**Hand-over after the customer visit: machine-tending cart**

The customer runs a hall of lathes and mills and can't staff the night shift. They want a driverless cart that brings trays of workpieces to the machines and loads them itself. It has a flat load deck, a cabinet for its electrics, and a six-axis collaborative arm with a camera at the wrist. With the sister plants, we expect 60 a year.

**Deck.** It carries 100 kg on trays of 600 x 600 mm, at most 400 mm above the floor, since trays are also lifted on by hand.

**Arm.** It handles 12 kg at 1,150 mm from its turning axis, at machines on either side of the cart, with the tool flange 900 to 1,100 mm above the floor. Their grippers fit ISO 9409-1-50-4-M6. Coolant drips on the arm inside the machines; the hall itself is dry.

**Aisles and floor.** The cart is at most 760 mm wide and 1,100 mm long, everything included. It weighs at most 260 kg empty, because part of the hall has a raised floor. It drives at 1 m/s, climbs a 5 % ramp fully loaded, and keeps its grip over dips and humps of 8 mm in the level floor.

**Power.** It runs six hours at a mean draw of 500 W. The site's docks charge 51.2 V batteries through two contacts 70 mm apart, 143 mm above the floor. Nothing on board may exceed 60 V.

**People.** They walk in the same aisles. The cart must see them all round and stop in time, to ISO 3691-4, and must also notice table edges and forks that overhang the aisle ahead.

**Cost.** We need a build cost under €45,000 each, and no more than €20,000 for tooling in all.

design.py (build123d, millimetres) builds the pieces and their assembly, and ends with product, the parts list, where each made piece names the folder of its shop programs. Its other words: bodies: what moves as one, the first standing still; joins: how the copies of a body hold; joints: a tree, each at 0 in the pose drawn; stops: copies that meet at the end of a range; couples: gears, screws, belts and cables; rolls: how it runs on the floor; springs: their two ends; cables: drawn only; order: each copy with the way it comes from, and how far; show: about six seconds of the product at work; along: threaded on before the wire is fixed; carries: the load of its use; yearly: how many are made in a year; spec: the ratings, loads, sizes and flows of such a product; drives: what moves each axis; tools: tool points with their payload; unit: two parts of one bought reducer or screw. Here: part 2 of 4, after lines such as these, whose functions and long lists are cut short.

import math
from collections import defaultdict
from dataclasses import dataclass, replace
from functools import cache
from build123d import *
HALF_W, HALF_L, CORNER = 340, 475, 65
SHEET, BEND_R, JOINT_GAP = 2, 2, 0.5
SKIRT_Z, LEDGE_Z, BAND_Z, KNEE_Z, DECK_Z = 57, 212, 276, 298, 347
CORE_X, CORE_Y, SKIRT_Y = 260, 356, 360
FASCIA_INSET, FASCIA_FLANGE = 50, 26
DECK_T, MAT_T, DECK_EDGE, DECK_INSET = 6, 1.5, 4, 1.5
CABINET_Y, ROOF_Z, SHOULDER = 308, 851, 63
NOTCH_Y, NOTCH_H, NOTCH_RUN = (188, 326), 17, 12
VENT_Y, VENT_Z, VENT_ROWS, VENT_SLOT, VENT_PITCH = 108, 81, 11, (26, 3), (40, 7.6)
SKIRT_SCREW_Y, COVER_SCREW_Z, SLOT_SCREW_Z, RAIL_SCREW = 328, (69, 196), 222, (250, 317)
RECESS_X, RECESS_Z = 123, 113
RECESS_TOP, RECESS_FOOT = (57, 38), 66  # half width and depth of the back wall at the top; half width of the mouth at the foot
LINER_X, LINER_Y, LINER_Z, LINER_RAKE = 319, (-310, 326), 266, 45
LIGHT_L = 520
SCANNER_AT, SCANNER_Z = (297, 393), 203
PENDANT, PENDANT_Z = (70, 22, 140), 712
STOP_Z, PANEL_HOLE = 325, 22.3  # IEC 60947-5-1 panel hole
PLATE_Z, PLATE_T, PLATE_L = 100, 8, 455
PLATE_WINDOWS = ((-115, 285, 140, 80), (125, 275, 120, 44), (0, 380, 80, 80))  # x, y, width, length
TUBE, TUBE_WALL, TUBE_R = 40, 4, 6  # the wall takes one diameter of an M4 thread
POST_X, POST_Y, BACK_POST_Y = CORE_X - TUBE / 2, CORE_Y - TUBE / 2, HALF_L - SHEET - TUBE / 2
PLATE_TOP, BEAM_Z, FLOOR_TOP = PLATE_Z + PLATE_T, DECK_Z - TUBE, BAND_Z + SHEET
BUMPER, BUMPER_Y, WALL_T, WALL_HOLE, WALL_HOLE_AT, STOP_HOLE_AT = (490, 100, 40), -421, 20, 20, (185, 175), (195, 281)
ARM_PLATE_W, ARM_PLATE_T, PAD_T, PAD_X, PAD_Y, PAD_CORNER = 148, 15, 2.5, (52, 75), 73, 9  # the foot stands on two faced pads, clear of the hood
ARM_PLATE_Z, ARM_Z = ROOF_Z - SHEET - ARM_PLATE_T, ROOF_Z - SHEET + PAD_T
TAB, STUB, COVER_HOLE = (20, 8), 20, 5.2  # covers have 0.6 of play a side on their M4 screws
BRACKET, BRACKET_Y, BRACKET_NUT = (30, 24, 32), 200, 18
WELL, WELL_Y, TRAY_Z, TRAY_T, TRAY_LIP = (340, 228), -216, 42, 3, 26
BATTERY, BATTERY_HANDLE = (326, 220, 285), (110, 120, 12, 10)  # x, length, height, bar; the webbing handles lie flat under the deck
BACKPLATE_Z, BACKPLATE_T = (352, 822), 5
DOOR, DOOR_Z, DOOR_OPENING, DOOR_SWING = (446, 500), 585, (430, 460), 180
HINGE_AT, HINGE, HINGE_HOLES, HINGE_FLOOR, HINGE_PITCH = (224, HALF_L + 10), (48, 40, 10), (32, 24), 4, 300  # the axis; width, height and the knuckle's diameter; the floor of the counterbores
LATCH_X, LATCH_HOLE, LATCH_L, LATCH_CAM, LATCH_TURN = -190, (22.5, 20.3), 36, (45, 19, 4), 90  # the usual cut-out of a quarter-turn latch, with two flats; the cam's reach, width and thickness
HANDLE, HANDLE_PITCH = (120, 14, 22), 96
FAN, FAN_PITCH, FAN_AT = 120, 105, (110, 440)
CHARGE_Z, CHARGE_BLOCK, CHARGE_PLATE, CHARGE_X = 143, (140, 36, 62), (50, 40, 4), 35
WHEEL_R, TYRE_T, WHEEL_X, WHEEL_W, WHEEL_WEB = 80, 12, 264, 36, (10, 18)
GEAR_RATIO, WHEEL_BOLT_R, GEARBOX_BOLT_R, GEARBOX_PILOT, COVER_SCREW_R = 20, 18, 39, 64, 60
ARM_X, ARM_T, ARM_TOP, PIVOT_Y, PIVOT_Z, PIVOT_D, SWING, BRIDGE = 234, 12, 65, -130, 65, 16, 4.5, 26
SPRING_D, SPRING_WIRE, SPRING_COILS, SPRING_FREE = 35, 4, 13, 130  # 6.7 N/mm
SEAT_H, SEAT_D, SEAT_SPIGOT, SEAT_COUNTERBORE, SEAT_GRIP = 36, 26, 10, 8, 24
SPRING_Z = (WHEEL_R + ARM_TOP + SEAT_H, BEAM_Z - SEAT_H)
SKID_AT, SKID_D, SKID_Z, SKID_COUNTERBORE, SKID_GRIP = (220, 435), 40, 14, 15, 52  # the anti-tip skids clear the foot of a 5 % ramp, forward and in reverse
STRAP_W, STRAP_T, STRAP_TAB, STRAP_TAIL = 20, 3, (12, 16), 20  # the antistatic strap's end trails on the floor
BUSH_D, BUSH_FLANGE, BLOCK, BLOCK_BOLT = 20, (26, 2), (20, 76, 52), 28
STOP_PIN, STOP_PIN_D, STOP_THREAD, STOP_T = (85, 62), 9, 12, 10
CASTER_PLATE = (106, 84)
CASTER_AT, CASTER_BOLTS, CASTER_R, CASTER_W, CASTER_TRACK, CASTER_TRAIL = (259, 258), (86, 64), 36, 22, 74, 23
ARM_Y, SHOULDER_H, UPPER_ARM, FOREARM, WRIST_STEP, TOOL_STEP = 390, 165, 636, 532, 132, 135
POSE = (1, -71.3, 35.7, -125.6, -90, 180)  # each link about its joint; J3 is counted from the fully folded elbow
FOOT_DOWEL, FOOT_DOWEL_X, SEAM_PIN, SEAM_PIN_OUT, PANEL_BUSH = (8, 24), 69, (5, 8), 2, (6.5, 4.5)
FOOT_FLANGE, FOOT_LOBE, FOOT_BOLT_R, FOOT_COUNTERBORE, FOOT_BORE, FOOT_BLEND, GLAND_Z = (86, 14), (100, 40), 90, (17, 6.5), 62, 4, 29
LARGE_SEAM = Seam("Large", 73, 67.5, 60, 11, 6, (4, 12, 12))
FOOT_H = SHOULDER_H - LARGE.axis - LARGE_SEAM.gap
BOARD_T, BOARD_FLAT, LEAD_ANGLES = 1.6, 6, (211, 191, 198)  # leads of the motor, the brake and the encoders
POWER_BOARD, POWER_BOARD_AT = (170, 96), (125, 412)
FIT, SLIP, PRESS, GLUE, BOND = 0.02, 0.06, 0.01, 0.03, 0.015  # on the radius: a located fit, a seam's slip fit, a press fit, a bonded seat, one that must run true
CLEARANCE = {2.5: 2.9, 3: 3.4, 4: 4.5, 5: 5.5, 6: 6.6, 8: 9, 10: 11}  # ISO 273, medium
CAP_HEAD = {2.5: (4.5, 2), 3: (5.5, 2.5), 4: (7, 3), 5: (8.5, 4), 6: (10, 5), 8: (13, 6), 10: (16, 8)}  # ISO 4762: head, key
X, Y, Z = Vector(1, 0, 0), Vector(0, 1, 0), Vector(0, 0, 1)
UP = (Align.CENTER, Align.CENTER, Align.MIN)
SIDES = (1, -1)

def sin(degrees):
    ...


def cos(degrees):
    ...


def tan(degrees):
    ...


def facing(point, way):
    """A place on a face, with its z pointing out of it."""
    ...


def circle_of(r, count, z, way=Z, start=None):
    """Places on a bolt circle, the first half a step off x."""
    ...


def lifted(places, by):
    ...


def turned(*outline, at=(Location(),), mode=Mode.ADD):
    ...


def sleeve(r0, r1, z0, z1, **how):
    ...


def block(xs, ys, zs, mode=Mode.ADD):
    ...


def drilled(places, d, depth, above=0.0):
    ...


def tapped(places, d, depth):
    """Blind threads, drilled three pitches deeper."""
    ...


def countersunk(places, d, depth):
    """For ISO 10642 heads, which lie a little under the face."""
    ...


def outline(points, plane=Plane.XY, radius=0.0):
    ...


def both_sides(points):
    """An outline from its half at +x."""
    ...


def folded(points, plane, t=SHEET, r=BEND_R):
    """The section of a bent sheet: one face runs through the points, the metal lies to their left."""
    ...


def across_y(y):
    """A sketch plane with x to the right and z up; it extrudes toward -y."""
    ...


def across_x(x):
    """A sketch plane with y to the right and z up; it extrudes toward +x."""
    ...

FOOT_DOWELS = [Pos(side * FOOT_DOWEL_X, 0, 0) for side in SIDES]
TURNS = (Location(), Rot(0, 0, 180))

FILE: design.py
FACET = (HALF_W + HALF_L - CORNER) * cos(45)  # from the centre to each cut-off corner
FACET_W = CORNER / cos(45)


def on_facet(side, along, z, end=-1):
    """A place on a cut-off corner, so far from its edge at the vehicle's side."""
    return facing((side * (HALF_W - along * cos(45)), end * (HALF_L - CORNER + along * cos(45)), z), (side, end, 0))


COVER_SCREWS = [on_facet(side, 12, z) for side in SIDES for z in COVER_SCREW_Z]
SKIRT_SCREWS = [facing(p, X) for end in SIDES for p in ((HALF_W, end * SKIRT_SCREW_Y, COVER_SCREW_Z[1]), (CORE_X + SHEET, end * POST_Y, SLOT_SCREW_Z))]
PANEL_SCREWS = [facing((side * POST_X, -CORE_Y - SHEET, SLOT_SCREW_Z), -Y) for side in SIDES]
LIGHT_WAY = facing((CORE_X + SHEET, LIGHT_L / 2 - 10, LINER_Z + 4), X)
COVER_PLAN = [(-HALF_W, -SKIRT_Y), (-HALF_W, CORNER - HALF_L), (CORNER - HALF_W, -HALF_L), (HALF_W - CORNER, -HALF_L), (HALF_W, CORNER - HALF_L), (HALF_W, -SKIRT_Y)]


@cache
def make_cover(front):
    with BuildPart() as cover:
        extrude(folded(COVER_PLAN, Plane.XY.offset(SKIRT_Z)), LEDGE_Z - SHEET - SKIRT_Z)
        drilled(COVER_SCREWS, COVER_HOLE, SHEET)
        if front:
            block((-RECESS_X, RECESS_X), (-HALF_L, SHEET - HALF_L), (RECESS_Z, LEDGE_Z), Mode.SUBTRACT)
        else:  # window for the charging plates
            block((-CHARGE_X - 29, CHARGE_X + 29), (-HALF_L, SHEET - HALF_L), (CHARGE_Z - 24, CHARGE_Z + 24), Mode.SUBTRACT)
    return cover.part


@cache
def make_cover_top(front):
    x, y = SCANNER_AT
    with BuildPart() as top:
        with BuildSketch(Plane.XY.offset(LEDGE_Z - SHEET)):
            add(outline(COVER_PLAN))
            with Locations((-x, -y)):
                Circle(30, mode=Mode.SUBTRACT)
            add(outline([(-x - 30, -SKIRT_Y), (-x - 30, -y), (-x + 25, -y - 14), (-x + 47, -y - 14), (-x + 47, -SKIRT_Y)]), mode=Mode.SUBTRACT)
            if front:
                add(outline(both_sides([(RECESS_X, -HALF_L), (RECESS_TOP[0], RECESS_TOP[1] - HALF_L)])), mode=Mode.SUBTRACT)
        extrude(amount=SHEET)
    return top.part


@cache
def make_skirt():
    half, (near, far) = SKIRT_Y - JOINT_GAP, NOTCH_Y
    with BuildPart() as skirt:
        extrude(folded([(HALF_W, SKIRT_Z), (HALF_W, LEDGE_Z), (CORE_X + SHEET, LEDGE_Z), (CORE_X + SHEET, BAND_Z - JOINT_GAP)], across_y(half)), 2 * half)
        with BuildSketch(across_x(HALF_W - SHEET)) as cuts:
            for end in SIDES:
                add(outline([(end * near, SKIRT_Z - 20), (end * near, SKIRT_Z), (end * (near + NOTCH_RUN), SKIRT_Z + NOTCH_H), (end * (far - NOTCH_RUN), SKIRT_Z + NOTCH_H), (end * far, SKIRT_Z), (end * far, SKIRT_Z - 20)]))
            fillet(cuts.vertices().group_by(Axis.Y)[-1], 12)
            for row in range(VENT_ROWS):
                with Locations(*((end * VENT_Y, VENT_Z + row * VENT_PITCH[1]) for end in SIDES)):
                    with GridLocations(VENT_PITCH[0], 0, 4 - row % 2, 1):
                        SlotOverall(*VENT_SLOT)
        extrude(amount=SHEET, mode=Mode.SUBTRACT)
        drilled(SKIRT_SCREWS, COVER_HOLE, SHEET)
        drilled([LIGHT_WAY], PANEL_BUSH[0], SHEET)
    return skirt.part


@cache
def make_slot_panel():
    with BuildPart() as panel:
        with BuildSketch(across_y(-CORE_Y)):
            with Locations((0, (LEDGE_Z - 6 + BAND_Z - JOINT_GAP) / 2)):
                RectangleRounded(2 * (CORE_X - JOINT_GAP), BAND_Z - JOINT_GAP - LEDGE_Z + 6, 1)
        extrude(amount=SHEET)
        drilled(PANEL_SCREWS, COVER_HOLE, SHEET)
    return panel.part


@cache
def make_liner(side):
    """The status light's diffuser: it lies on the ledge and against the slot's wall."""
    front, rear = LINER_Y
    with BuildPart() as liner:
        extrude(folded([(CORE_X + SHEET, LINER_Z), (CORE_X + SHEET, LEDGE_Z), (LINER_X, LEDGE_Z)], across_y(rear), r=3), rear - front)
        extrude(outline([(front, LEDGE_Z + 6), (front + LINER_RAKE, LINER_Z), (front, LINER_Z)], across_x(CORE_X + SHEET)), SHEET, mode=Mode.SUBTRACT)
        if side < 0:
            mirror(about=Plane.YZ, mode=Mode.REPLACE)
    return liner.part


def rail_screws(side):
    return [facing((side * HALF_W, end * RAIL_SCREW[0], RAIL_SCREW[1]), X * side) for end in SIDES]


@cache
def make_side_rail(side):
    front, rear, lip = CORNER - HALF_L + 1, CABINET_Y - JOINT_GAP, 18
    with BuildPart() as rail:
        extrude(folded([(HALF_W - lip, BAND_Z), (HALF_W, BAND_Z), (HALF_W, DECK_Z)], across_y(rear)), rear - front)
        extrude(outline([(front, KNEE_Z), (front + FASCIA_INSET / cos(45), DECK_Z), (front, DECK_Z)], across_x(HALF_W - SHEET)), SHEET, mode=Mode.SUBTRACT)
        drilled(rail_screws(1), COVER_HOLE, SHEET)
        if side < 0:
            mirror(about=Plane.YZ, mode=Mode.REPLACE)
    return rail.part


SLOPE = math.degrees(math.atan2(DECK_Z - KNEE_Z, FASCIA_INSET))
STOP_AT = on_facet(1, FACET_W / 2 - 14, STOP_Z).position + Vector(-1, 1, 0) * (cos(45) * (STOP_Z - KNEE_Z) / tan(SLOPE))
STOP_AT = facing(STOP_AT, (sin(SLOPE) * cos(45), -sin(SLOPE) * cos(45), cos(SLOPE)))
FASCIA_SCREWS = [Pos(x, FASCIA_INSET + 16 - HALF_L, DECK_Z) for x in (-210, -70, 70, 210)]


@cache
def make_fascia():
    """A flange under the deck, and three flaps that slope down and end in upright lips; they meet in open mitres."""
    t, r = SHEET, BEND_R
    upper, lower = (r + t) * tan(SLOPE / 2), (r + t) * tan(45 - SLOPE / 2)
    slope = math.hypot(FASCIA_INSET, DECK_Z - KNEE_Z)
    fronts = [Plane((0, -HALF_L, 0), x_dir=-Y, z_dir=-X), *(Plane((side * (HALF_W - CORNER), -HALF_L, 0), x_dir=(side, -1, 0), z_dir=Vector(side, -1, 0).cross(Z)) for side in SIDES)]

    def ends(k, u, square=0.0):
        """Where flap k begins and ends at u outside its lip, along its plane's z."""
        mitre = (u - square) * tan(22.5) - 0.2
        if k == 0:
            return CORNER - HALF_W - mitre, HALF_W - CORNER + mitre
        out = FACET_W - 1 - u - (t + JOINT_GAP) / cos(45)
        return (-out, mitre) if k == 1 else (-mitre, out)

    with BuildPart() as fascia:
        edge = -FASCIA_INSET - upper
        rim = [fronts[k].from_local_coords((edge, 0, w)) for k in (1, 0, 2) for w in ends(k, edge, 1)]
        back = FASCIA_INSET + FASCIA_FLANGE + 8 - HALF_L
        notch = [(rim[0].X - 20, rim[0].Y + 20), (rim[1].X - 10, back), (rim[4].X + 10, back), (rim[5].X + 20, rim[5].Y + 20)]
        extrude(outline([(p.X, p.Y) for p in rim] + notch[::-1], Plane.XY.offset(DECK_Z - t)), t)
        for k, plane in enumerate(fronts):
            top, knee = Vector(-FASCIA_INSET + upper * cos(SLOPE), DECK_Z - upper * sin(SLOPE)), Vector(-lower * cos(SLOPE), KNEE_Z + lower * sin(SLOPE))
            a, b = ends(k, edge, 1), ends(k, knee.X, t)
            b = (max(b[0], ends(k, 0)[0]), min(b[1], ends(k, 0)[1])) if k else b
            for (start, stop), centre, first, turn in ((a, Vector(edge, DECK_Z - r - t), 90 - SLOPE, SLOPE), (b, Vector(-r - t, KNEE_Z - lower), 0, 90 - SLOPE)):
                with BuildSketch(plane.offset(start)):
                    with BuildLine():
                        arcs = [CenterArc(centre, radius, first, turn) for radius in (r, r + t)]
                        Line(arcs[0] @ 0, arcs[1] @ 0)
                        Line(arcs[0] @ 1, arcs[1] @ 1)
                    make_face()
                extrude(amount=stop - start, dir=plane.z_dir)
            for (p, near), (q, far) in (((top, a), (knee, b)), ((Vector(0, KNEE_Z - lower), b), (Vector(0, BAND_Z), b))):
                corners = [plane.from_local_coords((s.X, s.Y, w)) for s, w in ((p, near[0]), (p, near[1]), (q, far[1]), (q, far[0]))]
                inward = plane.from_local_coords(Z.cross(p - q).normalized()) - plane.origin
                extrude(Face(Wire.make_polygon(corners)), t, dir=inward)
        drilled([STOP_AT], PANEL_HOLE, t)
        drilled(FASCIA_SCREWS, 5.4, t)  # for self-clinching M4 nuts
    return fascia.part


def deck_plan(inset):
    x, y = HALF_W - inset, FASCIA_INSET + inset - HALF_L
    diagonal = (FACET - FASCIA_INSET - inset) / cos(45)
    return both_sides([(diagonal + y, y), (x, x - diagonal), (x, CABINET_Y - JOINT_GAP)])


# The deck lifts off with its fascia and mat. Its four brackets are screwed to the deck beams from the sides, behind the side rails
BRACKETS = [turn * Pos(CORE_X, end * BRACKET_Y, DECK_Z) for turn in TURNS for end in SIDES]
BRACKET_HOLES = (Pos(BRACKET_NUT, 0, 0), facing((SHEET, 0, -TUBE / 2), X))
DECK_SCREWS = FASCIA_SCREWS + [at * BRACKET_HOLES[0] for at in BRACKETS]


@cache
def make_deck_bracket():
    reach, width, drop = BRACKET
    with BuildPart() as bracket:
        extrude(folded([(reach, 0), (0, 0), (0, -drop)], across_y(width / 2)), width)
        drilled(BRACKET_HOLES[:1], 5.4, SHEET)  # for a self-clinching M4 nut
        drilled(BRACKET_HOLES[1:], COVER_HOLE, SHEET)
    return bracket.part


@cache
def make_deck():
    with BuildPart() as deck:
        extrude(outline(deck_plan(DECK_INSET), Plane.XY.offset(DECK_Z)), DECK_T)
        chamfer(deck.faces().sort_by(Axis.Z)[-1].edges().sort_by(Axis.Y)[:-1], DECK_EDGE)
        countersunk(lifted(DECK_SCREWS, DECK_T), 4, DECK_T)
    return deck.part


@cache
def make_mat():
    with BuildPart() as mat:
        extrude(outline(deck_plan(DECK_INSET + DECK_EDGE + JOINT_GAP), Plane.XY.offset(DECK_Z + DECK_T)), MAT_T)
    return mat.part


# ---- Cabinet skin: hood, front and back are welded and ground smooth

HOOD_SECTION = both_sides([(HALF_W, BAND_Z), (HALF_W, ROOF_Z - SHOULDER), (HALF_W - SHOULDER, ROOF_Z)])
ARM_AT = Pos(0, ARM_Y, ARM_Z)
PLUG_AT = facing((SHOULDER / 2 - HALF_W, ARM_Y, ROOF_Z - SHOULDER / 2), (-1, 0, 1))
PENDANT_AT = Plane(on_facet(1, FACET_W / 2, PENDANT_Z, 1).position, x_dir=(-1, 1, 0), z_dir=(1, 1, 0)).location
PENDANT_SCREWS = [PENDANT_AT * Pos(0, end * 45, -SHEET) * Rot(180, 0, 0) for end in SIDES]
SKIN_SCREWS = [facing((side * POST_X, HALF_L, DOOR_Z + k * 215), Y) for side in SIDES for k in (-1, 0, 1)]
HINGES = [Pos(*HINGE_AT, DOOR_Z + end * HINGE_PITCH / 2) for end in SIDES]
# The controls stand on the fixed left rear corner, so the door carries no wiring but its fans'
CONTROL_AT = {name: on_facet(-1, FACET_W / 2, z, 1) for name, z in (("Stop button", 675), ("Reset button", 615), ("Arm release", 565), ("Wheel release", 515),
                                                                   ("Antenna", 745), ("Sounder", 465), ("Main switch", 405), ("Charging socket", 345))}


def leaf_holes(on_door):
    """On the underside of a hinge's leaf, about its axis."""
    return [facing(((-1 if on_door else 1) * HINGE_HOLES[0] / 2, HALF_L + SHEET * on_door - HINGE_AT[1], end * HINGE_HOLES[1] / 2), Y) for end in SIDES]


def hinge_screws(on_door):
    return [at * hole for at in HINGES for hole in leaf_holes(on_door)]


def pad_plan(side, grow=0):
    """One of the two pads under the foot, about the arm's axis."""
    near, far, half = PAD_X[0] - grow, PAD_X[1] + grow, PAD_Y + grow
    return [(side * x, y) for x, y in ((near, -half), (far - PAD_CORNER, -half), (far, PAD_CORNER - half), (far, half - PAD_CORNER), (far - PAD_CORNER, half), (near, half))]


@cache
def make_hood():
    back = HALF_L - CORNER - SHEET * tan(22.5) - 1
    with BuildPart() as hood:
        extrude(folded(HOOD_SECTION, across_y(HALF_L - SHEET)), HALF_L - CABINET_Y - 2 * SHEET)
        for side in SIDES:  # sides and shoulders end where the cut-off corners begin
            block((side * (HALF_W - 3), side * HALF_W), (back, HALF_L), (BAND_Z, ROOF_Z - SHOULDER - 1), Mode.SUBTRACT)
            shoulder = Plane((side * HALF_W, 0, ROOF_Z - SHOULDER), x_dir=(-side, 0, 1), z_dir=Vector(-side, 0, 1).cross(Y))
            length, bend = SHOULDER / cos(45), (BEND_R + SHEET) * tan(22.5)
            roof, end = HALF_W - SHOULDER - bend, back + (length - 2 * bend) * cos(45)
            extrude(outline([(-4, back), (bend, back), (length - bend, end), (length - bend, HALF_L), (-4, HALF_L)], shoulder), 6, both=True, mode=Mode.SUBTRACT)
            extrude(outline([(side * x, y) for x, y in ((roof - 6, HALF_L), (roof, end), (roof + 6, end), (roof + 6, HALF_L))], Plane.XY.offset(ROOF_Z - 6)), 6, mode=Mode.SUBTRACT)
            extrude(outline(pad_plan(side, 1), Plane(origin=(0, ARM_Y, ROOF_Z - SHEET)), 2), SHEET, mode=Mode.SUBTRACT)
        drilled([PLUG_AT], 20.5, SHEET)
    return hood.part


@cache
def make_cabinet_front():
    with BuildPart() as front:
        extrude(outline(HOOD_SECTION, across_y(CABINET_Y + SHEET)), SHEET)
        block((-CORE_X - 4, CORE_X + 4), (CABINET_Y, HALF_L), (BAND_Z, DECK_Z + 2), Mode.SUBTRACT)
    return front.part


@cache
def make_cabinet_back():
    plan = both_sides([(HALF_W - 0.7, HALF_L - CORNER + 0.7), (HALF_W - CORNER, HALF_L)])
    with BuildPart() as back:
        extrude(folded(plan, Plane.XY.offset(BAND_Z)), ROOF_Z - BAND_Z)
        for side in SIDES:
            facet = Plane((side * HALF_W, HALF_L - CORNER, 0), x_dir=(-side, 1, 0), z_dir=Vector(-side, 1, 0).cross(Z))
            bend = (BEND_R + SHEET) * tan(22.5)
            extrude(outline([(0, ROOF_Z - SHOULDER), (FACET_W - bend, ROOF_Z), (0, ROOF_Z)], facet), 3, both=True, mode=Mode.SUBTRACT)
        with BuildSketch(across_y(HALF_L)):
            with Locations((0, DOOR_Z)):
                RectangleRounded(*DOOR_OPENING, 10)
        extrude(amount=SHEET, mode=Mode.SUBTRACT)
        drilled(SKIN_SCREWS + hinge_screws(False), COVER_HOLE, SHEET)
        drilled(CONTROL_AT.values(), PANEL_HOLE, SHEET)
        drilled(PENDANT_SCREWS, CLEARANCE[4], SHEET)
        drilled([PENDANT_AT], PANEL_BUSH[0], SHEET)
    return back.part


# ---- Recess for the depth cameras

CHEEK_NORMAL = Vector(RECESS_X - RECESS_FOOT, 0, LEDGE_Z - RECESS_Z).cross(Vector(RECESS_TOP[0] - RECESS_X, RECESS_TOP[1], 0)).normalized()
DEPTH_CAMERA, DEPTH_CAMERA_AT, DEPTH_CAMERA_LEAN = (90, 25, 25), (65, 163), 14  # length, height, depth; x and z of its face; lean
RECESS_SCREWS = [facing((side * 22, 36 - HALF_L, PLATE_TOP), -Z) for side in SIDES]


def cheek(side):
    """The place of a depth camera's face, its length along x."""
    def point(x, z):
        return Vector(side * x, -HALF_L - (CHEEK_NORMAL.X * (x - RECESS_X) + CHEEK_NORMAL.Z * (z - LEDGE_Z)) / CHEEK_NORMAL.Y, z)
    x, z = DEPTH_CAMERA_AT
    return Plane(point(x, z), x_dir=point(x + tan(DEPTH_CAMERA_LEAN), z + 1) - point(x, z), z_dir=(side * CHEEK_NORMAL.X, CHEEK_NORMAL.Y, CHEEK_NORMAL.Z)).location


def depth_camera_screws(side):
    return [cheek(side) * facing((end * 22.5, 0, -DEPTH_CAMERA[2] - 2), -Z) for end in SIDES]


def recess_hollow(grow):
    depth = RECESS_TOP[1] / (RECESS_X - RECESS_TOP[0])
    rows = ((RECESS_Z + 3, RECESS_FOOT + 3 * (RECESS_X - RECESS_FOOT) / (LEDGE_Z - RECESS_Z), 20), (LEDGE_Z, RECESS_X, RECESS_TOP[1]))
    return Solid.make_loft([Wire.make_polygon([(x, y, z) for x, y in both_sides([(half + 2 * grow, -HALF_L), (half + 2 * grow - (back + grow) / depth, back + grow - HALF_L)])]) for z, half, back in rows], True)


@cache
def make_recess():
    half, top = RECESS_X - 0.3, LEDGE_Z - SHEET - 0.2
    with BuildPart() as recess:
        block((-half, half), (-HALF_L, 3 - HALF_L), (RECESS_Z + 0.3, top))
        add(recess_hollow(3))
        block((-RECESS_FOOT - 8, RECESS_FOOT + 8), (2.5 - HALF_L, 46 - HALF_L), (PLATE_TOP, RECESS_Z + 3))
        for side in SIDES:
            with BuildSketch(Plane(cheek(side)).offset(-1)):
                SlotOverall(DEPTH_CAMERA[0] + 6, DEPTH_CAMERA[1] + 6)
            extrude(amount=-DEPTH_CAMERA[2] - 1)
        block((-half, half), (-HALF_L, -SKIRT_Y), (PLATE_TOP, top), Mode.INTERSECT)
        add(recess_hollow(0), mode=Mode.SUBTRACT)
        for side in SIDES:
            with BuildSketch(Plane(cheek(side)).offset(1)):
                SlotOverall(DEPTH_CAMERA[0] + 0.8, DEPTH_CAMERA[1] + 0.8)
            extrude(amount=-DEPTH_CAMERA[2], mode=Mode.SUBTRACT)
            drilled(depth_camera_screws(side), CLEARANCE[3], 3)
            drilled([cheek(side) * facing((0, 0, -DEPTH_CAMERA[2] - 2), -Z)], 14, 3)
        drilled(RECESS_SCREWS, 3.3, 8)
    return recess.part


# ---- Vehicle: the welded frame

def on_plate(points, top=True):
    return [facing((x, y, PLATE_TOP if top else PLATE_Z), Z if top else -Z) for x, y in points]


CASTERS = [Pos(side * CASTER_AT[0], end * CASTER_AT[1], 0) for end in (-1, 1) for side in SIDES]
CASTER_HOLES = [(a * CASTER_BOLTS[0] / 2, b * CASTER_BOLTS[1] / 2) for a in SIDES for b in SIDES]
CASTER_SCREWS = [on_plate([(at.position.X + x, at.position.Y + y) for x, y in CASTER_HOLES]) for at in CASTERS]
BATTERY_SCREWS = on_plate([(side * (WELL[0] / 2 + 13), WELL_Y + end * 80) for side in SIDES for end in SIDES])
BLOCK_X = (ARM_X - BUSH_FLANGE[1] - BLOCK[0] / 2, ARM_X + ARM_T + BUSH_FLANGE[1] + BLOCK[0] / 2)
STOP_X, SWING_X = ARM_X - 4 - STOP_T / 2, ARM_X + ARM_T / 2
MOUNT, MOUNT_X = (22, 44, 91), SCANNER_AT[0] - 36
MOUNT_SCREWS = [turn * at for turn in TURNS for at in on_plate([(-MOUNT_X, end * 12 - SCANNER_AT[1]) for end in SIDES], False)]
CHARGE_SCREWS = on_plate([(side * 58, PLATE_L - 10) for side in SIDES], False)
STRAP_AT = Plane((-150, 435, PLATE_Z), x_dir=(0, 1, 0), z_dir=-Z).location
SKIDS = on_plate([(side * SKID_AT[0], SKID_AT[1]) for side in SIDES], False)


def block_screws(side):
    return on_plate([(side * x, PIVOT_Y + end * BLOCK_BOLT) for x in BLOCK_X for end in SIDES], False)


def stop_screws(side):
    return on_plate([(side * STOP_X, STOP_PIN[0] + end * 16) for end in SIDES], False)


def on_backplate(x, z):
    return Plane((x, POST_Y - TUBE / 2, z), x_dir=-X, z_dir=Y).location


# The electric units: width, length, height, cooling fins
UNITS = {"Wheel driver": (110, 76, 36, 7), "Converter": (150, 96, 38, 0), "Shunt regulator": (130, 60, 50, 8), "Inertial sensor": (36, 36, 22, 0), "Contactor": (44, 56, 58, 0), "Charge relay": (44, 56, 58, 0),
         "Charge fuse": (50, 30, 30, 0), "Precharge relay": (44, 56, 40, 0), "Computer": (150, 120, 70, 11), "Router": (150, 70, 30, 0), "Safety controller": (76, 100, 90, 0), "Input-output module": (30, 100, 70, 0), "Arm controller": (150, 140, 105, 9)}
UNIT_AT = {"Wheel driver": [Pos(side * 120, 175, PLATE_TOP) for side in SIDES], "Converter": [Pos(-115, 285, PLATE_TOP) * Rot(0, 0, 180)], "Shunt regulator": [Pos(125, 275, PLATE_TOP) * Rot(0, 0, 180)], "Inertial sensor": [Pos(0, 90, PLATE_TOP) * Rot(0, 0, 180)],
           "Charge fuse": [Pos(0, -80, PLATE_TOP) * Rot(0, 0, 180)], "Charge relay": [Pos(81, 400, PLATE_TOP)], "Precharge relay": [Pos(-110, 400, PLATE_TOP)], "Contactor": [on_backplate(x, 430) for x in (-85, -170)], "Computer": [on_backplate(-125, 590)], "Router": [on_backplate(-125, 750)],
           "Safety controller": [on_backplate(90, 570)], "Input-output module": [on_backplate(180, 570)], "Arm controller": [on_backplate(125, 740)]}
EAR = (14, 3)
POWER_AT = on_backplate(*POWER_BOARD_AT)
POWER_HOLES = [Pos(a * (POWER_BOARD[0] / 2 - 5), b * (POWER_BOARD[1] / 2 - 5), 0) for a in (1, 0, -1) for b in SIDES]
BACKPLATE_SCREWS = [facing((side * POST_X, POST_Y - TUBE / 2, z), -Y) for side in SIDES for z in (380, 590, 800)]


def ear_holes(name):
    w, length, *_ = UNITS[name]
    return [Pos(side * (w + EAR[0]) / 2, y, 0) for side in SIDES for y in ((0,) if w < 120 else (12 - length / 2, length / 2 - 12))]


def unit_screws(in_cabinet):
    return [at * hole for name in UNITS for at in UNIT_AT[name] if (at.position.Z > DECK_Z) == in_cabinet for hole in ear_holes(name)]


@cache
def make_main_plate():
    x, diagonal = HALF_W - SHEET, (FACET - SHEET - TAB[1]) / cos(45)
    inner, outer, wheel = ARM_X - 2, ARM_X + ARM_T + 2, WHEEL_X + WHEEL_W + 8
    bay = [(16, -54), (inner, -54), (inner, PIVOT_Y + BRIDGE), (outer, PIVOT_Y + BRIDGE), (outer, -90), (wheel, -90), (wheel, 90), (outer, 90), (outer, 112), (inner, 112), (inner, 54), (16, 54)]
    with BuildPart() as plate:
        with BuildSketch(Plane.XY.offset(PLATE_Z)):
            add(outline(both_sides([(diagonal - PLATE_L, -PLATE_L), (x, x - diagonal), (x, diagonal - x), (diagonal - PLATE_L, PLATE_L)])))
            for side in SIDES:
                add(outline([(side * u, v) for u, v in bay], radius=5), mode=Mode.SUBTRACT)
            for u, v, *size in PLATE_WINDOWS:
                with Locations((u, v)):
                    RectangleRounded(*size, 10, mode=Mode.SUBTRACT)
            with Locations((0, WELL_Y)):
                RectangleRounded(*WELL, 2, mode=Mode.SUBTRACT)
        extrude(amount=PLATE_T)
        for holes, d in ((sum(CASTER_SCREWS, []), CLEARANCE[8]), ([*BATTERY_SCREWS, STRAP_AT], 6), (block_screws(1) + block_screws(-1) + SKIDS, 8), (MOUNT_SCREWS, CLEARANCE[6]),
                         (stop_screws(1) + stop_screws(-1) + CHARGE_SCREWS, CLEARANCE[5]), (lifted(RECESS_SCREWS, PLATE_T), CLEARANCE[5]), (unit_screws(False), 4)):
            drilled(holes, d, PLATE_T)
    return plate.part


@cache
def make_tube(length, holes=()):
    """Square tube along z. Holes are (face, height, thread), the face as an angle from +x."""
    with BuildPart() as tube:
        with BuildSketch():
            RectangleRounded(TUBE, TUBE, TUBE_R)
            RectangleRounded(TUBE - 2 * TUBE_WALL, TUBE - 2 * TUBE_WALL, TUBE_R - TUBE_WALL, mode=Mode.SUBTRACT)
        extrude(amount=length)
        for face, z, d in holes:
            drilled([facing((TUBE / 2 * cos(face), TUBE / 2 * sin(face), z), (cos(face), sin(face), 0))], d, TUBE_WALL)
    return tube.part


def make_front_post():
    return make_tube(BEAM_Z - PLATE_TOP, tuple((face, SLOT_SCREW_Z - PLATE_TOP, 4) for face in (0, -90)))


def make_pivot_post():
    """It takes a swing arm's load from the plate to the deck beam."""
    return make_tube(BEAM_Z - PLATE_TOP)


def make_tall_post():
    return make_tube(ARM_PLATE_Z - PLATE_TOP, (*((face, SLOT_SCREW_Z - PLATE_TOP, 4) for face in (0, 90, 180)), *((-90, at.position.Z - PLATE_TOP, 4) for at in BACKPLATE_SCREWS[:3])))


def make_back_post():
    """Both are tapped for the door's hinges."""
    return make_tube(ARM_PLATE_Z - FLOOR_TOP - TUBE, tuple((90, at.position.Z - FLOOR_TOP - TUBE, 4) for at in SKIN_SCREWS[:3] + hinge_screws(False)))


def make_deck_beam():
    """The deck's brackets are screwed to its sides, and a spring seat under it."""
    return make_tube(2 * CORE_Y - TUBE, (*((face, CORE_Y + end * BRACKET_Y, 4) for face in (0, 180) for end in SIDES), (90, CORE_Y, 4)))


def make_cross_beam():
    return make_tube(2 * POST_X - TUBE)


def make_cabinet_beam():
    return make_tube(HALF_L - SHEET - CORE_Y)


@cache
def make_front_wall():
    """It braces the front posts, carries the deck's front and shields the battery. The cables of the depth cameras and the stop button pass its holes."""
    with BuildPart() as wall:
        block((TUBE - CORE_X, CORE_X - TUBE), (-CORE_Y, WALL_T - CORE_Y), (PLATE_TOP, DECK_Z))
        drilled([facing((x, -CORE_Y, z), -Y) for x, z in (*both_sides([WALL_HOLE_AT]), STOP_HOLE_AT)], WALL_HOLE, WALL_T)
    return wall.part


@cache
def make_bumper_beam():
    """Under the plate's nose, behind the front cover's lower edge. A driver reaches the camera recess's screws through it."""
    with BuildPart() as beam:
        with Locations((0, BUMPER_Y, PLATE_Z - BUMPER[2])):
            Box(*BUMPER, align=UP)
        drilled(lifted(RECESS_SCREWS, PLATE_T + BUMPER[2]), 14, BUMPER[2])
    return beam.part


@cache
def make_stub():
    """It props the deck's overhang and carries a side rail; z runs outward, x up from the beam's underside."""
    length = HALF_W - SHEET - CORE_X
    with BuildPart() as stub:
        block((0, TUBE), (-STUB / 2, STUB / 2), (0, length))
        tapped([Pos(RAIL_SCREW[1] - BEAM_Z, 0, length)], 4, 8)
    return stub.part


@cache
def make_tab(low, screws):
    """An upright flat bar behind a cover: its face at y = 0 looks toward -y."""
    with BuildPart() as tab:
        block((-TAB[0] / 2, TAB[0] / 2), (0, TAB[1]), (low, LEDGE_Z - 6))
        drilled([facing((0, 0, z), -Y) for z in screws], 4, TAB[1])
    return tab.part


def make_skirt_tab():
    return make_tab(PLATE_TOP, COVER_SCREW_Z[1:])


def make_corner_post():
    return make_tab(SKIRT_Z + 3, COVER_SCREW_Z)


@cache
def make_arm_plate():
    with BuildPart() as plate:
        extrude(outline(both_sides([(CORE_X, ARM_Y - ARM_PLATE_W / 2), (CORE_X, ARM_Y + ARM_PLATE_W / 2)]), Plane.XY.offset(ARM_PLATE_Z), 4), ARM_PLATE_T)
        for side in SIDES:
            extrude(outline(pad_plan(side), Plane(origin=(0, ARM_Y, ARM_Z - PAD_T)), 2), PAD_T)
        drilled([ARM_AT * at for at in circle_of(FOOT_BOLT_R, 4, 0)], 10, ARM_PLATE_T + PAD_T)
        drilled([ARM_AT * at for at in FOOT_DOWELS], FOOT_DOWEL[0], ARM_PLATE_T + PAD_T)
    return plate.part


@cache
def make_cabinet_floor():
    inset, notch = SHEET + 1, CORE_X + SHEET + 1
    with BuildPart() as floor:
        extrude(outline(both_sides([(notch, CORE_Y + 3), (notch, CABINET_Y + inset), (HALF_W - inset, CABINET_Y + inset), (HALF_W - inset, HALF_L - CORNER - 1.5), (HALF_W - CORNER - 1.5, HALF_L - inset)]), Plane.XY.offset(BAND_Z), 1), SHEET)
    return floor.part

@cache
def make_backplate():
    with BuildPart() as plate:
        extrude(outline(both_sides([(CORE_X - 2, z) for z in BACKPLATE_Z]), across_y(POST_Y - TUBE / 2), 3), BACKPLATE_T)
        countersunk(lifted(BACKPLATE_SCREWS, BACKPLATE_T), 4, BACKPLATE_T)
        drilled(unit_screws(True), 4, BACKPLATE_T)
        drilled([POWER_AT * at for at in POWER_HOLES], 3, BACKPLATE_T)
    return plate.part


@cache
def make_battery_tray():
    x, half = WELL[0] / 2 - TRAY_T, WELL[1] / 2 - 3
    with BuildPart() as tray:
        extrude(folded([(-x - TRAY_LIP, PLATE_TOP), (-x, PLATE_TOP), (-x, TRAY_Z), (x, TRAY_Z), (x, PLATE_TOP), (x + TRAY_LIP, PLATE_TOP)], across_y(WELL_Y + half), TRAY_T, TRAY_T), 2 * half)
        drilled(lifted(BATTERY_SCREWS, TRAY_T), CLEARANCE[6], TRAY_T)
    return tray.part


FANS = [facing((side * FAN_AT[0], HALF_L, FAN_AT[1]), Y) for side in SIDES]
FAN_HOLES = [Pos(a * FAN_PITCH / 2, b * FAN_PITCH / 2, 0) for a in SIDES for b in SIDES]
LATCHES = [Plane((LATCH_X, HALF_L + SHEET, at.position.Z), x_dir=-X, z_dir=Y).location for at in HINGES]
HANDLE_AT = Plane((LATCH_X, HALF_L + SHEET, DOOR_Z), x_dir=-Z, z_dir=Y).location
HANDLE_SCREWS = [facing((end * HANDLE_PITCH / 2, 0, 0), -Z) for end in SIDES]


@cache
def make_door():
    """The service door, with guards for two fans and outlet slots. It swings right round on two hinges, and two latches shut it."""
    with BuildPart() as door:
        with BuildSketch(across_y(HALF_L + SHEET)):
            with Locations((0, DOOR_Z)):
                RectangleRounded(*DOOR, 8)
            slots = [Pos(side * FAN_AT[0], FAN_AT[1] + z) * SlotOverall(2 * round(math.sqrt(55 ** 2 - z * z)), 6, mode=Mode.PRIVATE) for side in SIDES for z in range(-45, 46, 10)]
            add(slots, mode=Mode.SUBTRACT)
            with Locations((FAN_AT[0], 730)), GridLocations(0, 10, 1, 8):
                SlotOverall(160, 6, mode=Mode.SUBTRACT)
            latch_hole = Circle(LATCH_HOLE[0] / 2, mode=Mode.PRIVATE) & Rectangle(LATCH_HOLE[1], LATCH_HOLE[0] + 1, mode=Mode.PRIVATE)
            with Locations(*((LATCH_X, at.position.Z) for at in LATCHES)):
                add(latch_hole, mode=Mode.SUBTRACT)
        extrude(amount=SHEET)
        drilled(hinge_screws(True), 5.4, SHEET)  # for self-clinching M4 nuts
        drilled(lifted([fan * hole for fan in FANS for hole in FAN_HOLES], SHEET), CLEARANCE[4], SHEET)
        drilled([HANDLE_AT * at * Rot(180, 0, 0) for at in HANDLE_SCREWS], CLEARANCE[4], SHEET)
    return door.part


SCANNER_SCREWS = [facing((MOUNT[0] / 2, end * 12, 72), X) for end in SIDES]


@cache
def make_scanner_mount():
    with BuildPart() as mount:
        Box(*MOUNT, align=UP)
        tapped([facing((0, end * 12, 0), -Z) for end in SIDES], 6, 14)
        drilled(SCANNER_SCREWS, CLEARANCE[4], MOUNT[0])
    return mount.part


CONTACTS = [Plane((side * CHARGE_X, HALF_L - SHEET - 1, CHARGE_Z), x_dir=X, z_dir=Y).location for side in SIDES]
CONTACT_SCREWS = [Pos(side * 13, 0, 0) for side in SIDES]


@cache
def make_charge_block():
    w, depth, h = CHARGE_BLOCK
    with BuildPart() as insulator:
        block((-w / 2, w / 2), (HALF_L - SHEET - 1 - depth, HALF_L - SHEET - 1), (PLATE_TOP, PLATE_TOP + h))
        tapped(lifted(CHARGE_SCREWS, -PLATE_T), 5, 14)
        tapped([at * hole for at in CONTACTS for hole in CONTACT_SCREWS], 4, 14)
        drilled(CONTACTS, 10, depth)
    return insulator.part


@cache
def make_charge_plate():
    w, h, t = CHARGE_PLATE
    with BuildPart() as plate:
        with BuildSketch():
            RectangleRounded(w, h, 4)
        extrude(amount=t)
        countersunk(lifted(CONTACT_SCREWS, t), 4, t)
    return plate.part


@cache
def make_power_board():
    with BuildPart() as board:
        Box(*POWER_BOARD, BOARD_T, align=UP)
        drilled(lifted(POWER_HOLES, BOARD_T), 3.2, BOARD_T)
    return board.part


GEARBOX_BOLTS = circle_of(GEARBOX_BOLT_R, 6, ARM_X)
WHEEL_BOLTS = circle_of(WHEEL_BOLT_R, 6, WHEEL_X + WHEEL_WEB[0])
WHEEL_SCREWS = circle_of(COVER_SCREW_R, 12, WHEEL_X + WHEEL_W)
MOTOR_SOCKETS = (112, 78, 48)  # along the axle: power and brake, the driver's feedback, the safety encoder


def axle(side):
    """The frame of a wheel's pieces: z runs outward along the axle from the vehicle's middle, x is up."""
    return Plane((0, 0, WHEEL_R), x_dir=Z, z_dir=X * side).location


@cache
def make_swing_arm():
    """About the axle, with x across its thickness. It passes under the plate at its pivot, and rises through it to its spring and its stop."""
    (y, z), under, nose, chin = STOP_PIN, PLATE_Z - 8 - WHEEL_R, PIVOT_Y - 24, PIVOT_Z - 24 - WHEEL_R
    top = [(nose, under), (-92, under), (-34, ARM_TOP), (34, ARM_TOP), (y + 14, z + 13)]
    bottom = [(y + 14, z - 18), (34, -50), (-34, -50), (nose, chin)]
    with BuildPart() as arm:
        extrude(outline(top + bottom, across_x(-ARM_T / 2), 8), ARM_T)
        face = Plane((ARM_T / 2, 0, 0), x_dir=Z, z_dir=X).location
        drilled([face], GEARBOX_PILOT, ARM_T)
        drilled([face * at for at in lifted(GEARBOX_BOLTS, -ARM_X)], CLEARANCE[5], ARM_T)
        drilled([facing((ARM_T / 2, PIVOT_Y, PIVOT_Z - WHEEL_R), X)], PIVOT_D + 1, ARM_T)
        drilled([facing((ARM_T / 2, y, z), X)], STOP_THREAD, ARM_T)
        tapped([Pos(0, 0, ARM_TOP)], 4, 8)
    return arm.part


@cache
def make_spring():
    with BuildPart() as spring:
        sleeve(SPRING_D / 2 - SPRING_WIRE, SPRING_D / 2, 0, SPRING_Z[1] - SPRING_Z[0])
    return spring.part


@cache
def make_spring_seat():
    """One stands on the swing arm and one hangs under the deck beam. The spigot enters the spring."""
    r, top = SEAT_D / 2, SEAT_H + SEAT_SPIGOT
    with BuildPart() as seat:
        turned((0, 0), (SPRING_D / 2, 0, 0.5), (SPRING_D / 2, SEAT_H, 0.5), (r, SEAT_H), (r, top, 1), (0, top))
        drilled([Pos(0, 0, top)], CLEARANCE[4], top)
        drilled([Pos(0, 0, top)], SEAT_COUNTERBORE, top - SEAT_GRIP)
    return seat.part


@cache
def make_skid():
    """It hangs under the tail, clear of the floor, and meets it if an arm's brake ever lifts the nose by 4 degrees."""
    r, length = SKID_D / 2, PLATE_Z - SKID_Z
    with BuildPart() as skid:
        turned((0, 0), (r, 0, 0.5), (r, length, 4), (0, length))
        drilled([Pos(0, 0, length)], CLEARANCE[8], length)
        drilled([Pos(0, 0, length)], SKID_COUNTERBORE, length - SKID_GRIP)
    return skid.part


@cache
def make_pivot_shaft():
    end, r, seat = ARM_T / 2 + BUSH_FLANGE[1] + BLOCK[0], PIVOT_D / 2 - 2 * FIT, (PIVOT_D + 1) / 2 + 2 * PRESS
    with BuildPart() as shaft:
        turned((0, -end), (r, -end, 1), (r, -ARM_T / 2), (seat, 1 - ARM_T / 2), (seat, ARM_T / 2 - 1), (r, ARM_T / 2), (r, end, 1), (0, end))
    return shaft.part


@cache
def make_pivot_block():
    t, length, h = BLOCK
    with BuildPart() as pillow:
        block((-t / 2, t / 2), (-length / 2, length / 2), (PLATE_Z - h - PIVOT_Z, PLATE_Z - PIVOT_Z))
        drilled([facing((t / 2, 0, 0), X)], BUSH_D, t)
        drilled([Pos(0, end * BLOCK_BOLT, PLATE_Z - PIVOT_Z) for end in SIDES], CLEARANCE[8], h)
    return pillow.part


@cache
def make_bush():
    r, flange = BUSH_D / 2 + 2 * PRESS, BUSH_FLANGE[1] - 0.1
    with BuildPart() as bush:
        turned((PIVOT_D / 2, -BLOCK[0], 0.4), (r, -BLOCK[0], 0.5), (r, 0), (BUSH_FLANGE[0] / 2, 0), (BUSH_FLANGE[0] / 2, flange, 0.3), (PIVOT_D / 2, flange, 0.4))
    return bush.part


@cache
def make_stop_plate():
    """The swing arm's pin meets the ends of its slot."""
    (y, z), low, pivot = STOP_PIN, PLATE_TOP - WHEEL_R, PIVOT_Z - WHEEL_R
    reach, middle = math.hypot(y - PIVOT_Y, z - pivot), math.degrees(math.atan2(z - pivot, y - PIVOT_Y))
    half = SWING - math.degrees(1 / reach)
    with BuildPart() as plate:
        with BuildSketch(across_x(-STOP_T / 2)):
            add(outline([(y - 26, low), (y + 26, low), (y + 26, z + 12), (y + 8, z + 35), (y - 26, z + 35)], radius=3))
            SlotArc(Edge.make_circle(reach, Plane(origin=(PIVOT_Y, pivot, 0)), middle - half, middle + half), STOP_PIN_D + 2, mode=Mode.SUBTRACT)
        extrude(amount=STOP_T)
        tapped([facing((0, y + end * 16, low), -Z) for end in SIDES], 5, 9)
    return plate.part


@cache
def make_wheel():
    a, b, r = WHEEL_X, WHEEL_X + WHEEL_W, WHEEL_R - TYRE_T
    with BuildPart() as wheel:
        turned((10, a + WHEEL_WEB[0], 0.5), (r - 14, a + WHEEL_WEB[0]), (r - 14, a, 1), (r, a, 1), (r, b, 1), (r - 14, b, 1), (r - 14, a + WHEEL_WEB[1]), (10, a + WHEEL_WEB[1], 0.5))
        drilled(lifted(WHEEL_BOLTS, WHEEL_WEB[1] - WHEEL_WEB[0]), CLEARANCE[6], WHEEL_WEB[1] - WHEEL_WEB[0])
        tapped(WHEEL_SCREWS, 3, 7.5)
    return wheel.part


@cache
def make_wheel_cover():
    with BuildPart() as cover:
        sleeve(0, WHEEL_R - TYRE_T - 1, WHEEL_X + WHEEL_W, WHEEL_X + WHEEL_W + SHEET)
        drilled(lifted(WHEEL_SCREWS, SHEET), CLEARANCE[3], SHEET)
    return cover.part


# ---- Bought pieces

@cache
def make_tyre():
    with BuildPart() as tyre:
        sleeve(WHEEL_R - TYRE_T + GLUE, WHEEL_R, WHEEL_X, WHEEL_X + WHEEL_W)
        fillet([e for e in tyre.edges().filter_by(GeomType.CIRCLE) if e.radius > WHEEL_R - 1], 3)
    return tyre.part


def gearbox_journal(play):
    z = ARM_X + 6
    return (20 + play, ARM_X - 6 - play), (20 + play, z - 3), (23 + play, z), (20 + play, z + 3), (20 + play, ARM_X + 18)


@cache
def make_wheel_motor():
    """Gearbox, servo motor with brake, and the safety encoder's cap."""
    with BuildPart() as motor:
        turned((0, 35), (28, 35, 3), (28, 60), (0, 60))
        with BuildSketch(Plane.XY.offset(60)):
            RectangleRounded(60, 60, 8)
        extrude(amount=112)
        turned((0, 172), (33, 172, 1), (33, ARM_X - 8), (45, ARM_X - 8, 1), (45, ARM_X), (GEARBOX_PILOT / 2 - FIT, ARM_X), (GEARBOX_PILOT / 2 - FIT, ARM_X + 18, 1), *gearbox_journal(0.05)[::-1], (0, ARM_X - 6.05))
        for z in MOTOR_SOCKETS:
            block((20, 46), (-11, 11), (z - 9, z + 9))
        drilled(GEARBOX_BOLTS, 5, 8)
    return motor.part


@cache
def make_gearbox_output():
    z = WHEEL_X + WHEEL_WEB[0]
    with BuildPart() as output:
        turned((0, ARM_X - 6), *gearbox_journal(0), (20, ARM_X + 19), (25, ARM_X + 19), (25, z, 0.5), (10 - FIT, z), (10 - FIT, z + 5, 0.5), (0, z + 5))
        drilled(WHEEL_BOLTS, 6, 11)
    return output.part


def swivel_race(play):
    return (28 + play, PLATE_Z - 18), (28 + play, PLATE_Z - 15), (31 + play, PLATE_Z - 12), (28 + play, PLATE_Z - 9), (28 + play, PLATE_Z - 6.5 + play)


@cache
def make_caster_plate():
    with BuildPart() as plate:
        with BuildSketch(Plane.XY.offset(PLATE_Z - 6)):
            RectangleRounded(*CASTER_PLATE, 9)
        extrude(amount=6)
        turned((36, PLATE_Z - 6), (36, PLATE_Z - 18, 1), *swivel_race(0.05), (0, PLATE_Z - 6.45), (0, PLATE_Z - 6))
        drilled([Pos(x, y, PLATE_Z) for x, y in CASTER_HOLES], CLEARANCE[8], 6)
    return plate.part


@cache
def make_caster_fork():
    inner, outer = (CASTER_TRACK - CASTER_W) / 2, (CASTER_TRACK + CASTER_W) / 2
    with BuildPart() as fork:
        turned((0, PLATE_Z - 24), (28, PLATE_Z - 24, 2), *swivel_race(0)[1:], (0, PLATE_Z - 6.5))
        extrude(outline([(-20, PLATE_Z - 20), (24, PLATE_Z - 20), (CASTER_TRAIL + 13, CASTER_R + 8), (CASTER_TRAIL + 13, CASTER_R - 13), (CASTER_TRAIL - 12, CASTER_R - 13), (-20, PLATE_Z - 34)], across_y(15), 3), 30)
        half = [(11, inner + 2.9), (6, inner + 2.9), (6, outer - 2.9), (10, outer - 2.9), (10, outer, 1), (0, outer)]
        turned(*half, *((p[0], -p[1], *p[2:]) for p in half[::-1]), at=[Pos(CASTER_TRAIL, 0, CASTER_R) * Rot(90, 0, 0)])
    return fork.part


@cache
def make_caster_wheel():
    w = CASTER_W / 2
    with BuildPart() as wheel:
        turned((6.03, 3 - w), (22, 3 - w), (25, -w), (CASTER_R, -w), (CASTER_R, w), (25, w), (22, w - 3), (6.03, w - 3))
        fillet([e for e in wheel.edges().filter_by(GeomType.CIRCLE) if e.radius > CASTER_R - 1], 7)
    return wheel.part


@cache
def make_battery():
    (w, length, h), (x, span, rise, bar) = BATTERY, BATTERY_HANDLE
    top = TRAY_Z + TRAY_T + h
    with BuildPart() as battery:
        block((-w / 2, w / 2), (WELL_Y - length / 2, WELL_Y + length / 2), (TRAY_Z + TRAY_T, top))
        fillet(battery.edges(), 5)
        for side in SIDES:
            bow = [(WELL_Y + span / 2, top), (WELL_Y + span / 2, top + rise), (WELL_Y - span / 2, top + rise), (WELL_Y - span / 2, top)]
            extrude(folded(bow, across_x(side * x - bar), bar / 2, bar / 2), 2 * bar)
        block((-w / 2 - 32, w / 2 + 32), (WELL_Y - 95, WELL_Y + 95), (PLATE_TOP + TRAY_T, PLATE_TOP + TRAY_T + 4))
        block((-25, 25), (WELL_Y, WELL_Y + length / 2 + 18), (225, 255))
        drilled(lifted(BATTERY_SCREWS, TRAY_T + 4), CLEARANCE[6], 4)
    return battery.part


@cache
def make_unit(name):
    """A case on two mounting ears, with its terminals along the -y side."""
    w, length, h, fins = UNITS[name]
    with BuildPart() as unit:
        Box(w, length, h, align=UP)
        chamfer(unit.edges().filter_by(Axis.Z), 2)
        Box(w + 2 * EAR[0], length - 6, EAR[1], align=UP)
        block((4 - w / 2, w / 2 - 4), (-length / 2 - 8, 0), (6, min(h - 2, 40)))
        if fins:
            with Locations((0, 0, h)), GridLocations((w - 8) / fins, 0, fins, 1):
                Box((w - 8) / fins - 3, length, 16, mode=Mode.SUBTRACT)
        drilled(lifted(ear_holes(name), EAR[1]), CLEARANCE[4], EAR[1])
    return unit.part


SCANNER_THREADS = [facing((25, end * 12, PLATE_TOP + 72 - SCANNER_Z), X) for end in SIDES]


@cache
def make_scanner():
    with BuildPart() as scanner:
        with BuildSketch(Plane.XY.offset(-38)):
            RectangleRounded(50, 50, 10)
        extrude(amount=35)
        turned((0, -3), (28, -3), (28, 0, 1), (23, 0), (16.5, 41), (17.5, 41), (17.5, 48, 1.5), (0, 48))
        drilled(SCANNER_THREADS, 4, 10)
    return scanner.part


DEPTH_THREADS = [facing((end * 22.5, 0, 1 - DEPTH_CAMERA[2]), -Z) for end in SIDES]


@cache
def make_depth_camera():
    with BuildPart() as camera:
        with BuildSketch(Plane.XY.offset(1)):
            SlotOverall(*DEPTH_CAMERA[:2])
        extrude(amount=-DEPTH_CAMERA[2])
        fillet(camera.faces().sort_by(Axis.Z)[-1].edges(), 1.5)
        for x, d in ((32, 10), (11, 13), (-18, 10), (-32, 7)):  # imager, projector, imager, colour camera
            drilled([Pos(x, 0, 1)], d, 1.5)
        drilled(DEPTH_THREADS, 3, 4)
    return camera.part


@cache
def make_pendant():
    w, t, h = PENDANT
    with BuildPart() as pendant:
        Box(w, h, t, align=UP)
        fillet(pendant.edges().filter_by(Axis.Z), 8)
        fillet(pendant.faces().sort_by(Axis.Z)[-1].edges(), 4)
        sleeve(0, 7, t - 1, t + 1, at=[Pos(x, y, 0) for x in (-15, 15) for y in (-38, -12, 14, 40)])
        drilled([facing((0, end * 45, 0), -Z) for end in SIDES], 4, 8)
    return pendant.part


@cache
def make_panel_head(kind):
    """What stands outside a 22 mm panel hole, on its threaded neck."""
    heads = {"Stop button": ((14.5, 0), (14.5, 7), (10, 7), (10, 10), (15, 10, 1), (15, 19, 3), (5, 21), (0, 21)), "Reset button": ((14.5, 0), (14.5, 8, 1), (11, 8), (11, 10, 1), (0, 10)),
             "Main switch": ((24, 0), (24, 6, 2), (15, 6), (13, 20, 2), (0, 20)), "Charging socket": ((17, 0), (17, 12, 2), (11, 12), (11, 2), (0, 2)),
             "Arm release": ((14.5, 0), (14.5, 14, 1), (11.5, 14), (11.5, 9), (0, 9)), "Wheel release": ((14.5, 0), (14.5, 8, 1), (9, 8), (9, 18, 1), (0, 18)),
             "Antenna": ((24, 0), (24, 15, 5), (0, 15)), "Sounder": ((14.5, 0), (14.5, 12, 2), (4, 12), (4, 10), (0, 10))}
    with BuildPart() as head:
        turned((0, -12), (11, -12, 0.5), (11, 0), *heads[kind])
    return head.part


@cache
def make_contact_block():
    with BuildPart() as contacts:
        turned((11, 0), (15, 0), (15, -42, 2), (0, -42), (0, -12), (11, -12))
    return contacts.part


@cache
def make_handle():
    length, base, reach = HANDLE
    with BuildPart() as handle:
        extrude(outline([(-base / 2, 0), (base / 2, 0), (base / 2, reach - 4), (base / 2 + 16, reach - 4), (base / 2 + 16, reach), (-base / 2, reach)], across_x(-length / 2), 1.5), length)
        drilled(HANDLE_SCREWS, 4, 8)
    return handle.part


@cache
def make_hinge_leaf(on_door):
    """About its axis. The door's leaf has the middle knuckle and the post's has the pin; they meet when the door is right open."""
    (width, height, knuckle), holes = HINGE, leaf_holes(on_door)
    side, under, r = -1 if on_door else 1, holes[0].position.Y, knuckle / 2
    with BuildPart() as leaf:
        block((side * (r + 0.2), side * width / 2), (under, 0), (-height / 2, height / 2))
        for span in ((-height / 4, height / 4),) if on_door else ((-height / 2, -height / 4 - 0.15), (height / 4 + 0.15, height / 2)):
            sleeve(0, r, *span)
            block((0, side * (r + 1)), (1 - r, 0), span)
        sleeve(0, 2.03 if on_door else 2, -height / 2, height / 2, mode=Mode.SUBTRACT if on_door else Mode.ADD)
        drilled(lifted(holes, HINGE_FLOOR), CLEARANCE[4], HINGE_FLOOR)
        drilled(lifted(holes, HINGE_FLOOR), 8, 0, above=knuckle)
    return leaf.part


@cache
def make_latch_housing():
    """The quarter that is cut out of its end limits the cam's turn."""
    with BuildPart() as housing:
        turned((7.03, -LATCH_L), (11, -LATCH_L, 0.5), (11, 0), (14, 0), (14, 4, 1.5), (7.03, 4))
        for side in SIDES:
            block((side * 10, side * 12), (-6, 6), (-LATCH_L, 0), Mode.SUBTRACT)
        block((-2, 12), (-2, 12), (-LATCH_L, 3 - LATCH_L), Mode.SUBTRACT)
    return housing.part


@cache
def make_latch_cam():
    """On its spindle, which a square key turns. It catches behind the back post."""
    (reach, width, t), grip = LATCH_CAM, 2 * SHEET + TUBE
    with BuildPart() as cam:
        turned((0, -grip), (9, -grip), (9, -LATCH_L - 0.05), (7, -LATCH_L - 0.05), (7, 4, 0.5), (0, 4))
        block((0, 9.5), (-2, 2), (-LATCH_L - 1, 2.5 - LATCH_L))
        block((-4, 4), (-4, 4), (-4, 4), Mode.SUBTRACT)
        extrude(outline([(-width / 2, -width / 2), (reach, -width / 2), (reach, width / 2), (-width / 2, width / 2)], Plane.XY.offset(-grip - t), 4), t)
    return cam.part


@cache
def make_fan():
    with BuildPart() as fan:
        with BuildSketch():
            RectangleRounded(FAN, FAN, 6)
            Circle(FAN / 2 - 3, mode=Mode.SUBTRACT)
            Circle(21)
            with PolarLocations(38, 7):
                Rectangle(42, 14, rotation=15)
        extrude(amount=-25)
        drilled(FAN_HOLES, 4, 10)
    return fan.part


@cache
def make_gland():
    with BuildPart() as gland:
        with BuildSketch():
            RegularPolygon(12, 6, major_radius=False)
        extrude(amount=26)
        turned((0, -9), (10, -9, 0.5), (10, 0), (11.5, 0), (11.5, 30), (8, 37), (0, 37))
        drilled([Pos(0, 0, 37)], 13, 46)
    return gland.part


LEAD_END = Vector(-268, ARM_Y, ARM_Z + GLAND_Z)


@cache
def make_arm_plug():
    """The angled plug at the end of the arm's lead, on its panel base."""
    x, z = PLUG_AT.position.X - 9, LEAD_END.Z
    with BuildPart() as plug:
        turned((0, -10), (10, -10), (10, 0), (15, 0), (15, 5), (12, 5), (12, 26), (0, 26), at=[PLUG_AT])
        sleeve(0, 11, PLUG_AT.position.Z + 14, z + 12, at=[Pos(x, ARM_Y, 0)])
        turned((0, 0), (8, 0), (10.5, 10), (10.5, LEAD_END.X - x), (0, LEAD_END.X - x), at=[facing(LEAD_END, -X)])
    return plug.part


@cache
def make_nut(d, across, h):
    with BuildPart() as nut:
        with BuildSketch():
            RegularPolygon(across / 2, 6, major_radius=False)
            Circle(d / 2, mode=Mode.SUBTRACT)
        extrude(amount=h)
    return nut.part


@cache
def make_tool_fitting(button):
    with BuildPart() as fitting:
        turned((0, -10), (6, -10), (6, 0), (7.5, 0), (7.5, 2.5, 0.5), *(((5.5, 2.5), (5.5, 3.2, 0.4), (0, 3.2)) if button else ((4, 2.5), (4, 8), (3, 8), (3, 3), (0, 3))))
    return fitting.part


@cache
def make_light_strip():
    with BuildPart() as strip:
        Box(2, LIGHT_L, 7.5, align=UP)
    return strip.part


@cache
def make_strap():
    """It earths the frame, which the tyres don't: it hangs from its screw and bends along the travel."""
    ahead, behind = STRAP_TAB
    drop = PLATE_Z - STRAP_T
    with BuildPart() as strap:
        extrude(folded([(-ahead, 0), (behind, 0), (behind, drop), (behind + STRAP_TAIL, drop)], across_y(STRAP_W / 2), STRAP_T, STRAP_T), STRAP_W)
        drilled([Pos(0, 0, STRAP_T)], CLEARANCE[6], STRAP_T)
    return strap.part


@cache
def make_clinch_nut():
    with BuildPart() as nut:
        turned((2, -0.9), (2.7, -0.9), (2.7, 0), (3.95, 0), (3.95, 2), (2, 2))
    return nut.part


@cache
def make_pin(d, length):
    with BuildPart() as pin:
        turned((0, 0), (d / 2, 0, 0.6), (d / 2, length, 0.6), (0, length))
    return pin.part


@cache
def make_stop_pin():
    """A cap screw with a plain pin end; it comes out to free the drive."""
    with BuildPart() as pin:
        turned((0, -ARM_T - 14), (STOP_PIN_D / 2, -ARM_T - 14, 0.6), (STOP_PIN_D / 2, -ARM_T), (STOP_THREAD / 2, -ARM_T, 1), (STOP_THREAD / 2, 0), (9, 0), (9, 12, 1.2), (0, 12))
        with BuildSketch(Plane.XY.offset(12)):
            RegularPolygon(5, 6, major_radius=False)
        extrude(amount=-6, mode=Mode.SUBTRACT)
    return pin.part


@cache
def make_lock_nut():
    with BuildPart() as nut:
        add(make_nut(8, 13, 6.8))
        turned((4, 6.8), (6.1, 6.8), (6.1, 9.2, 0.9), (4, 9.2))
    return nut.part


@cache
def make_screw(kind, d, length):
    with BuildPart() as screw:
        tip = ((0, -length), (d / 2, -length, 0.1 * d))
        if kind == "ISO4762":
            turned(*tip, (d / 2, 0), (CAP_HEAD[d][0] / 2, 0), (CAP_HEAD[d][0] / 2, d, 0.1 * d), (0, d))
        elif kind == "DIN7984":
            turned(*tip, (d / 2, 0), (CAP_HEAD[d][0] / 2, 0), (CAP_HEAD[d][0] / 2, 0.6 * d, 0.06 * d), (0, 0.6 * d))
        elif kind == "ISO4026":
            turned(*tip, (d / 2, 0), (0, 0))
        elif kind == "ISO7380":
            turned(*tip, (d / 2, 0), (0.95 * d, 0), (0.95 * d, 0.1 * d), (0.75 * d, 0.37 * d), (0.4 * d, 0.55 * d), (0, 0.55 * d))
        elif kind == "ISO10642":
            turned(*tip, (d / 2, -0.62 * d), (1.12 * d, 0), (0, 0))
        else:
            turned((0, -length), (0.1 * d, -length), (d / 2, 0.8 * d - length), (d / 2, 0), (0.95 * d, 0), (0.95 * d, 0.45 * d), (0.62 * d, 0.8 * d), (0, 0.8 * d))
        top = screw.faces().sort_by(Axis.Z)[-1].center().Z
        with BuildSketch(Plane.XY.offset(top)):
            RegularPolygon(CAP_HEAD[d][1] / 2 if kind == "ISO4762" else 0.26 * d if kind == "ISO4026" else 0.31 * d, 6, major_radius=False)
        extrude(amount=-0.45 * d, mode=Mode.SUBTRACT)
    return screw.part


# ---- The arm's chain: where each housing and each output flange stands

OUT_1 = ARM_AT * Pos(0, 0, FOOT_H + LARGE_SEAM.gap) * Rot(0, 0, 180)
HOUSING_1 = OUT_1 * Rot(0, 0, POSE[0])
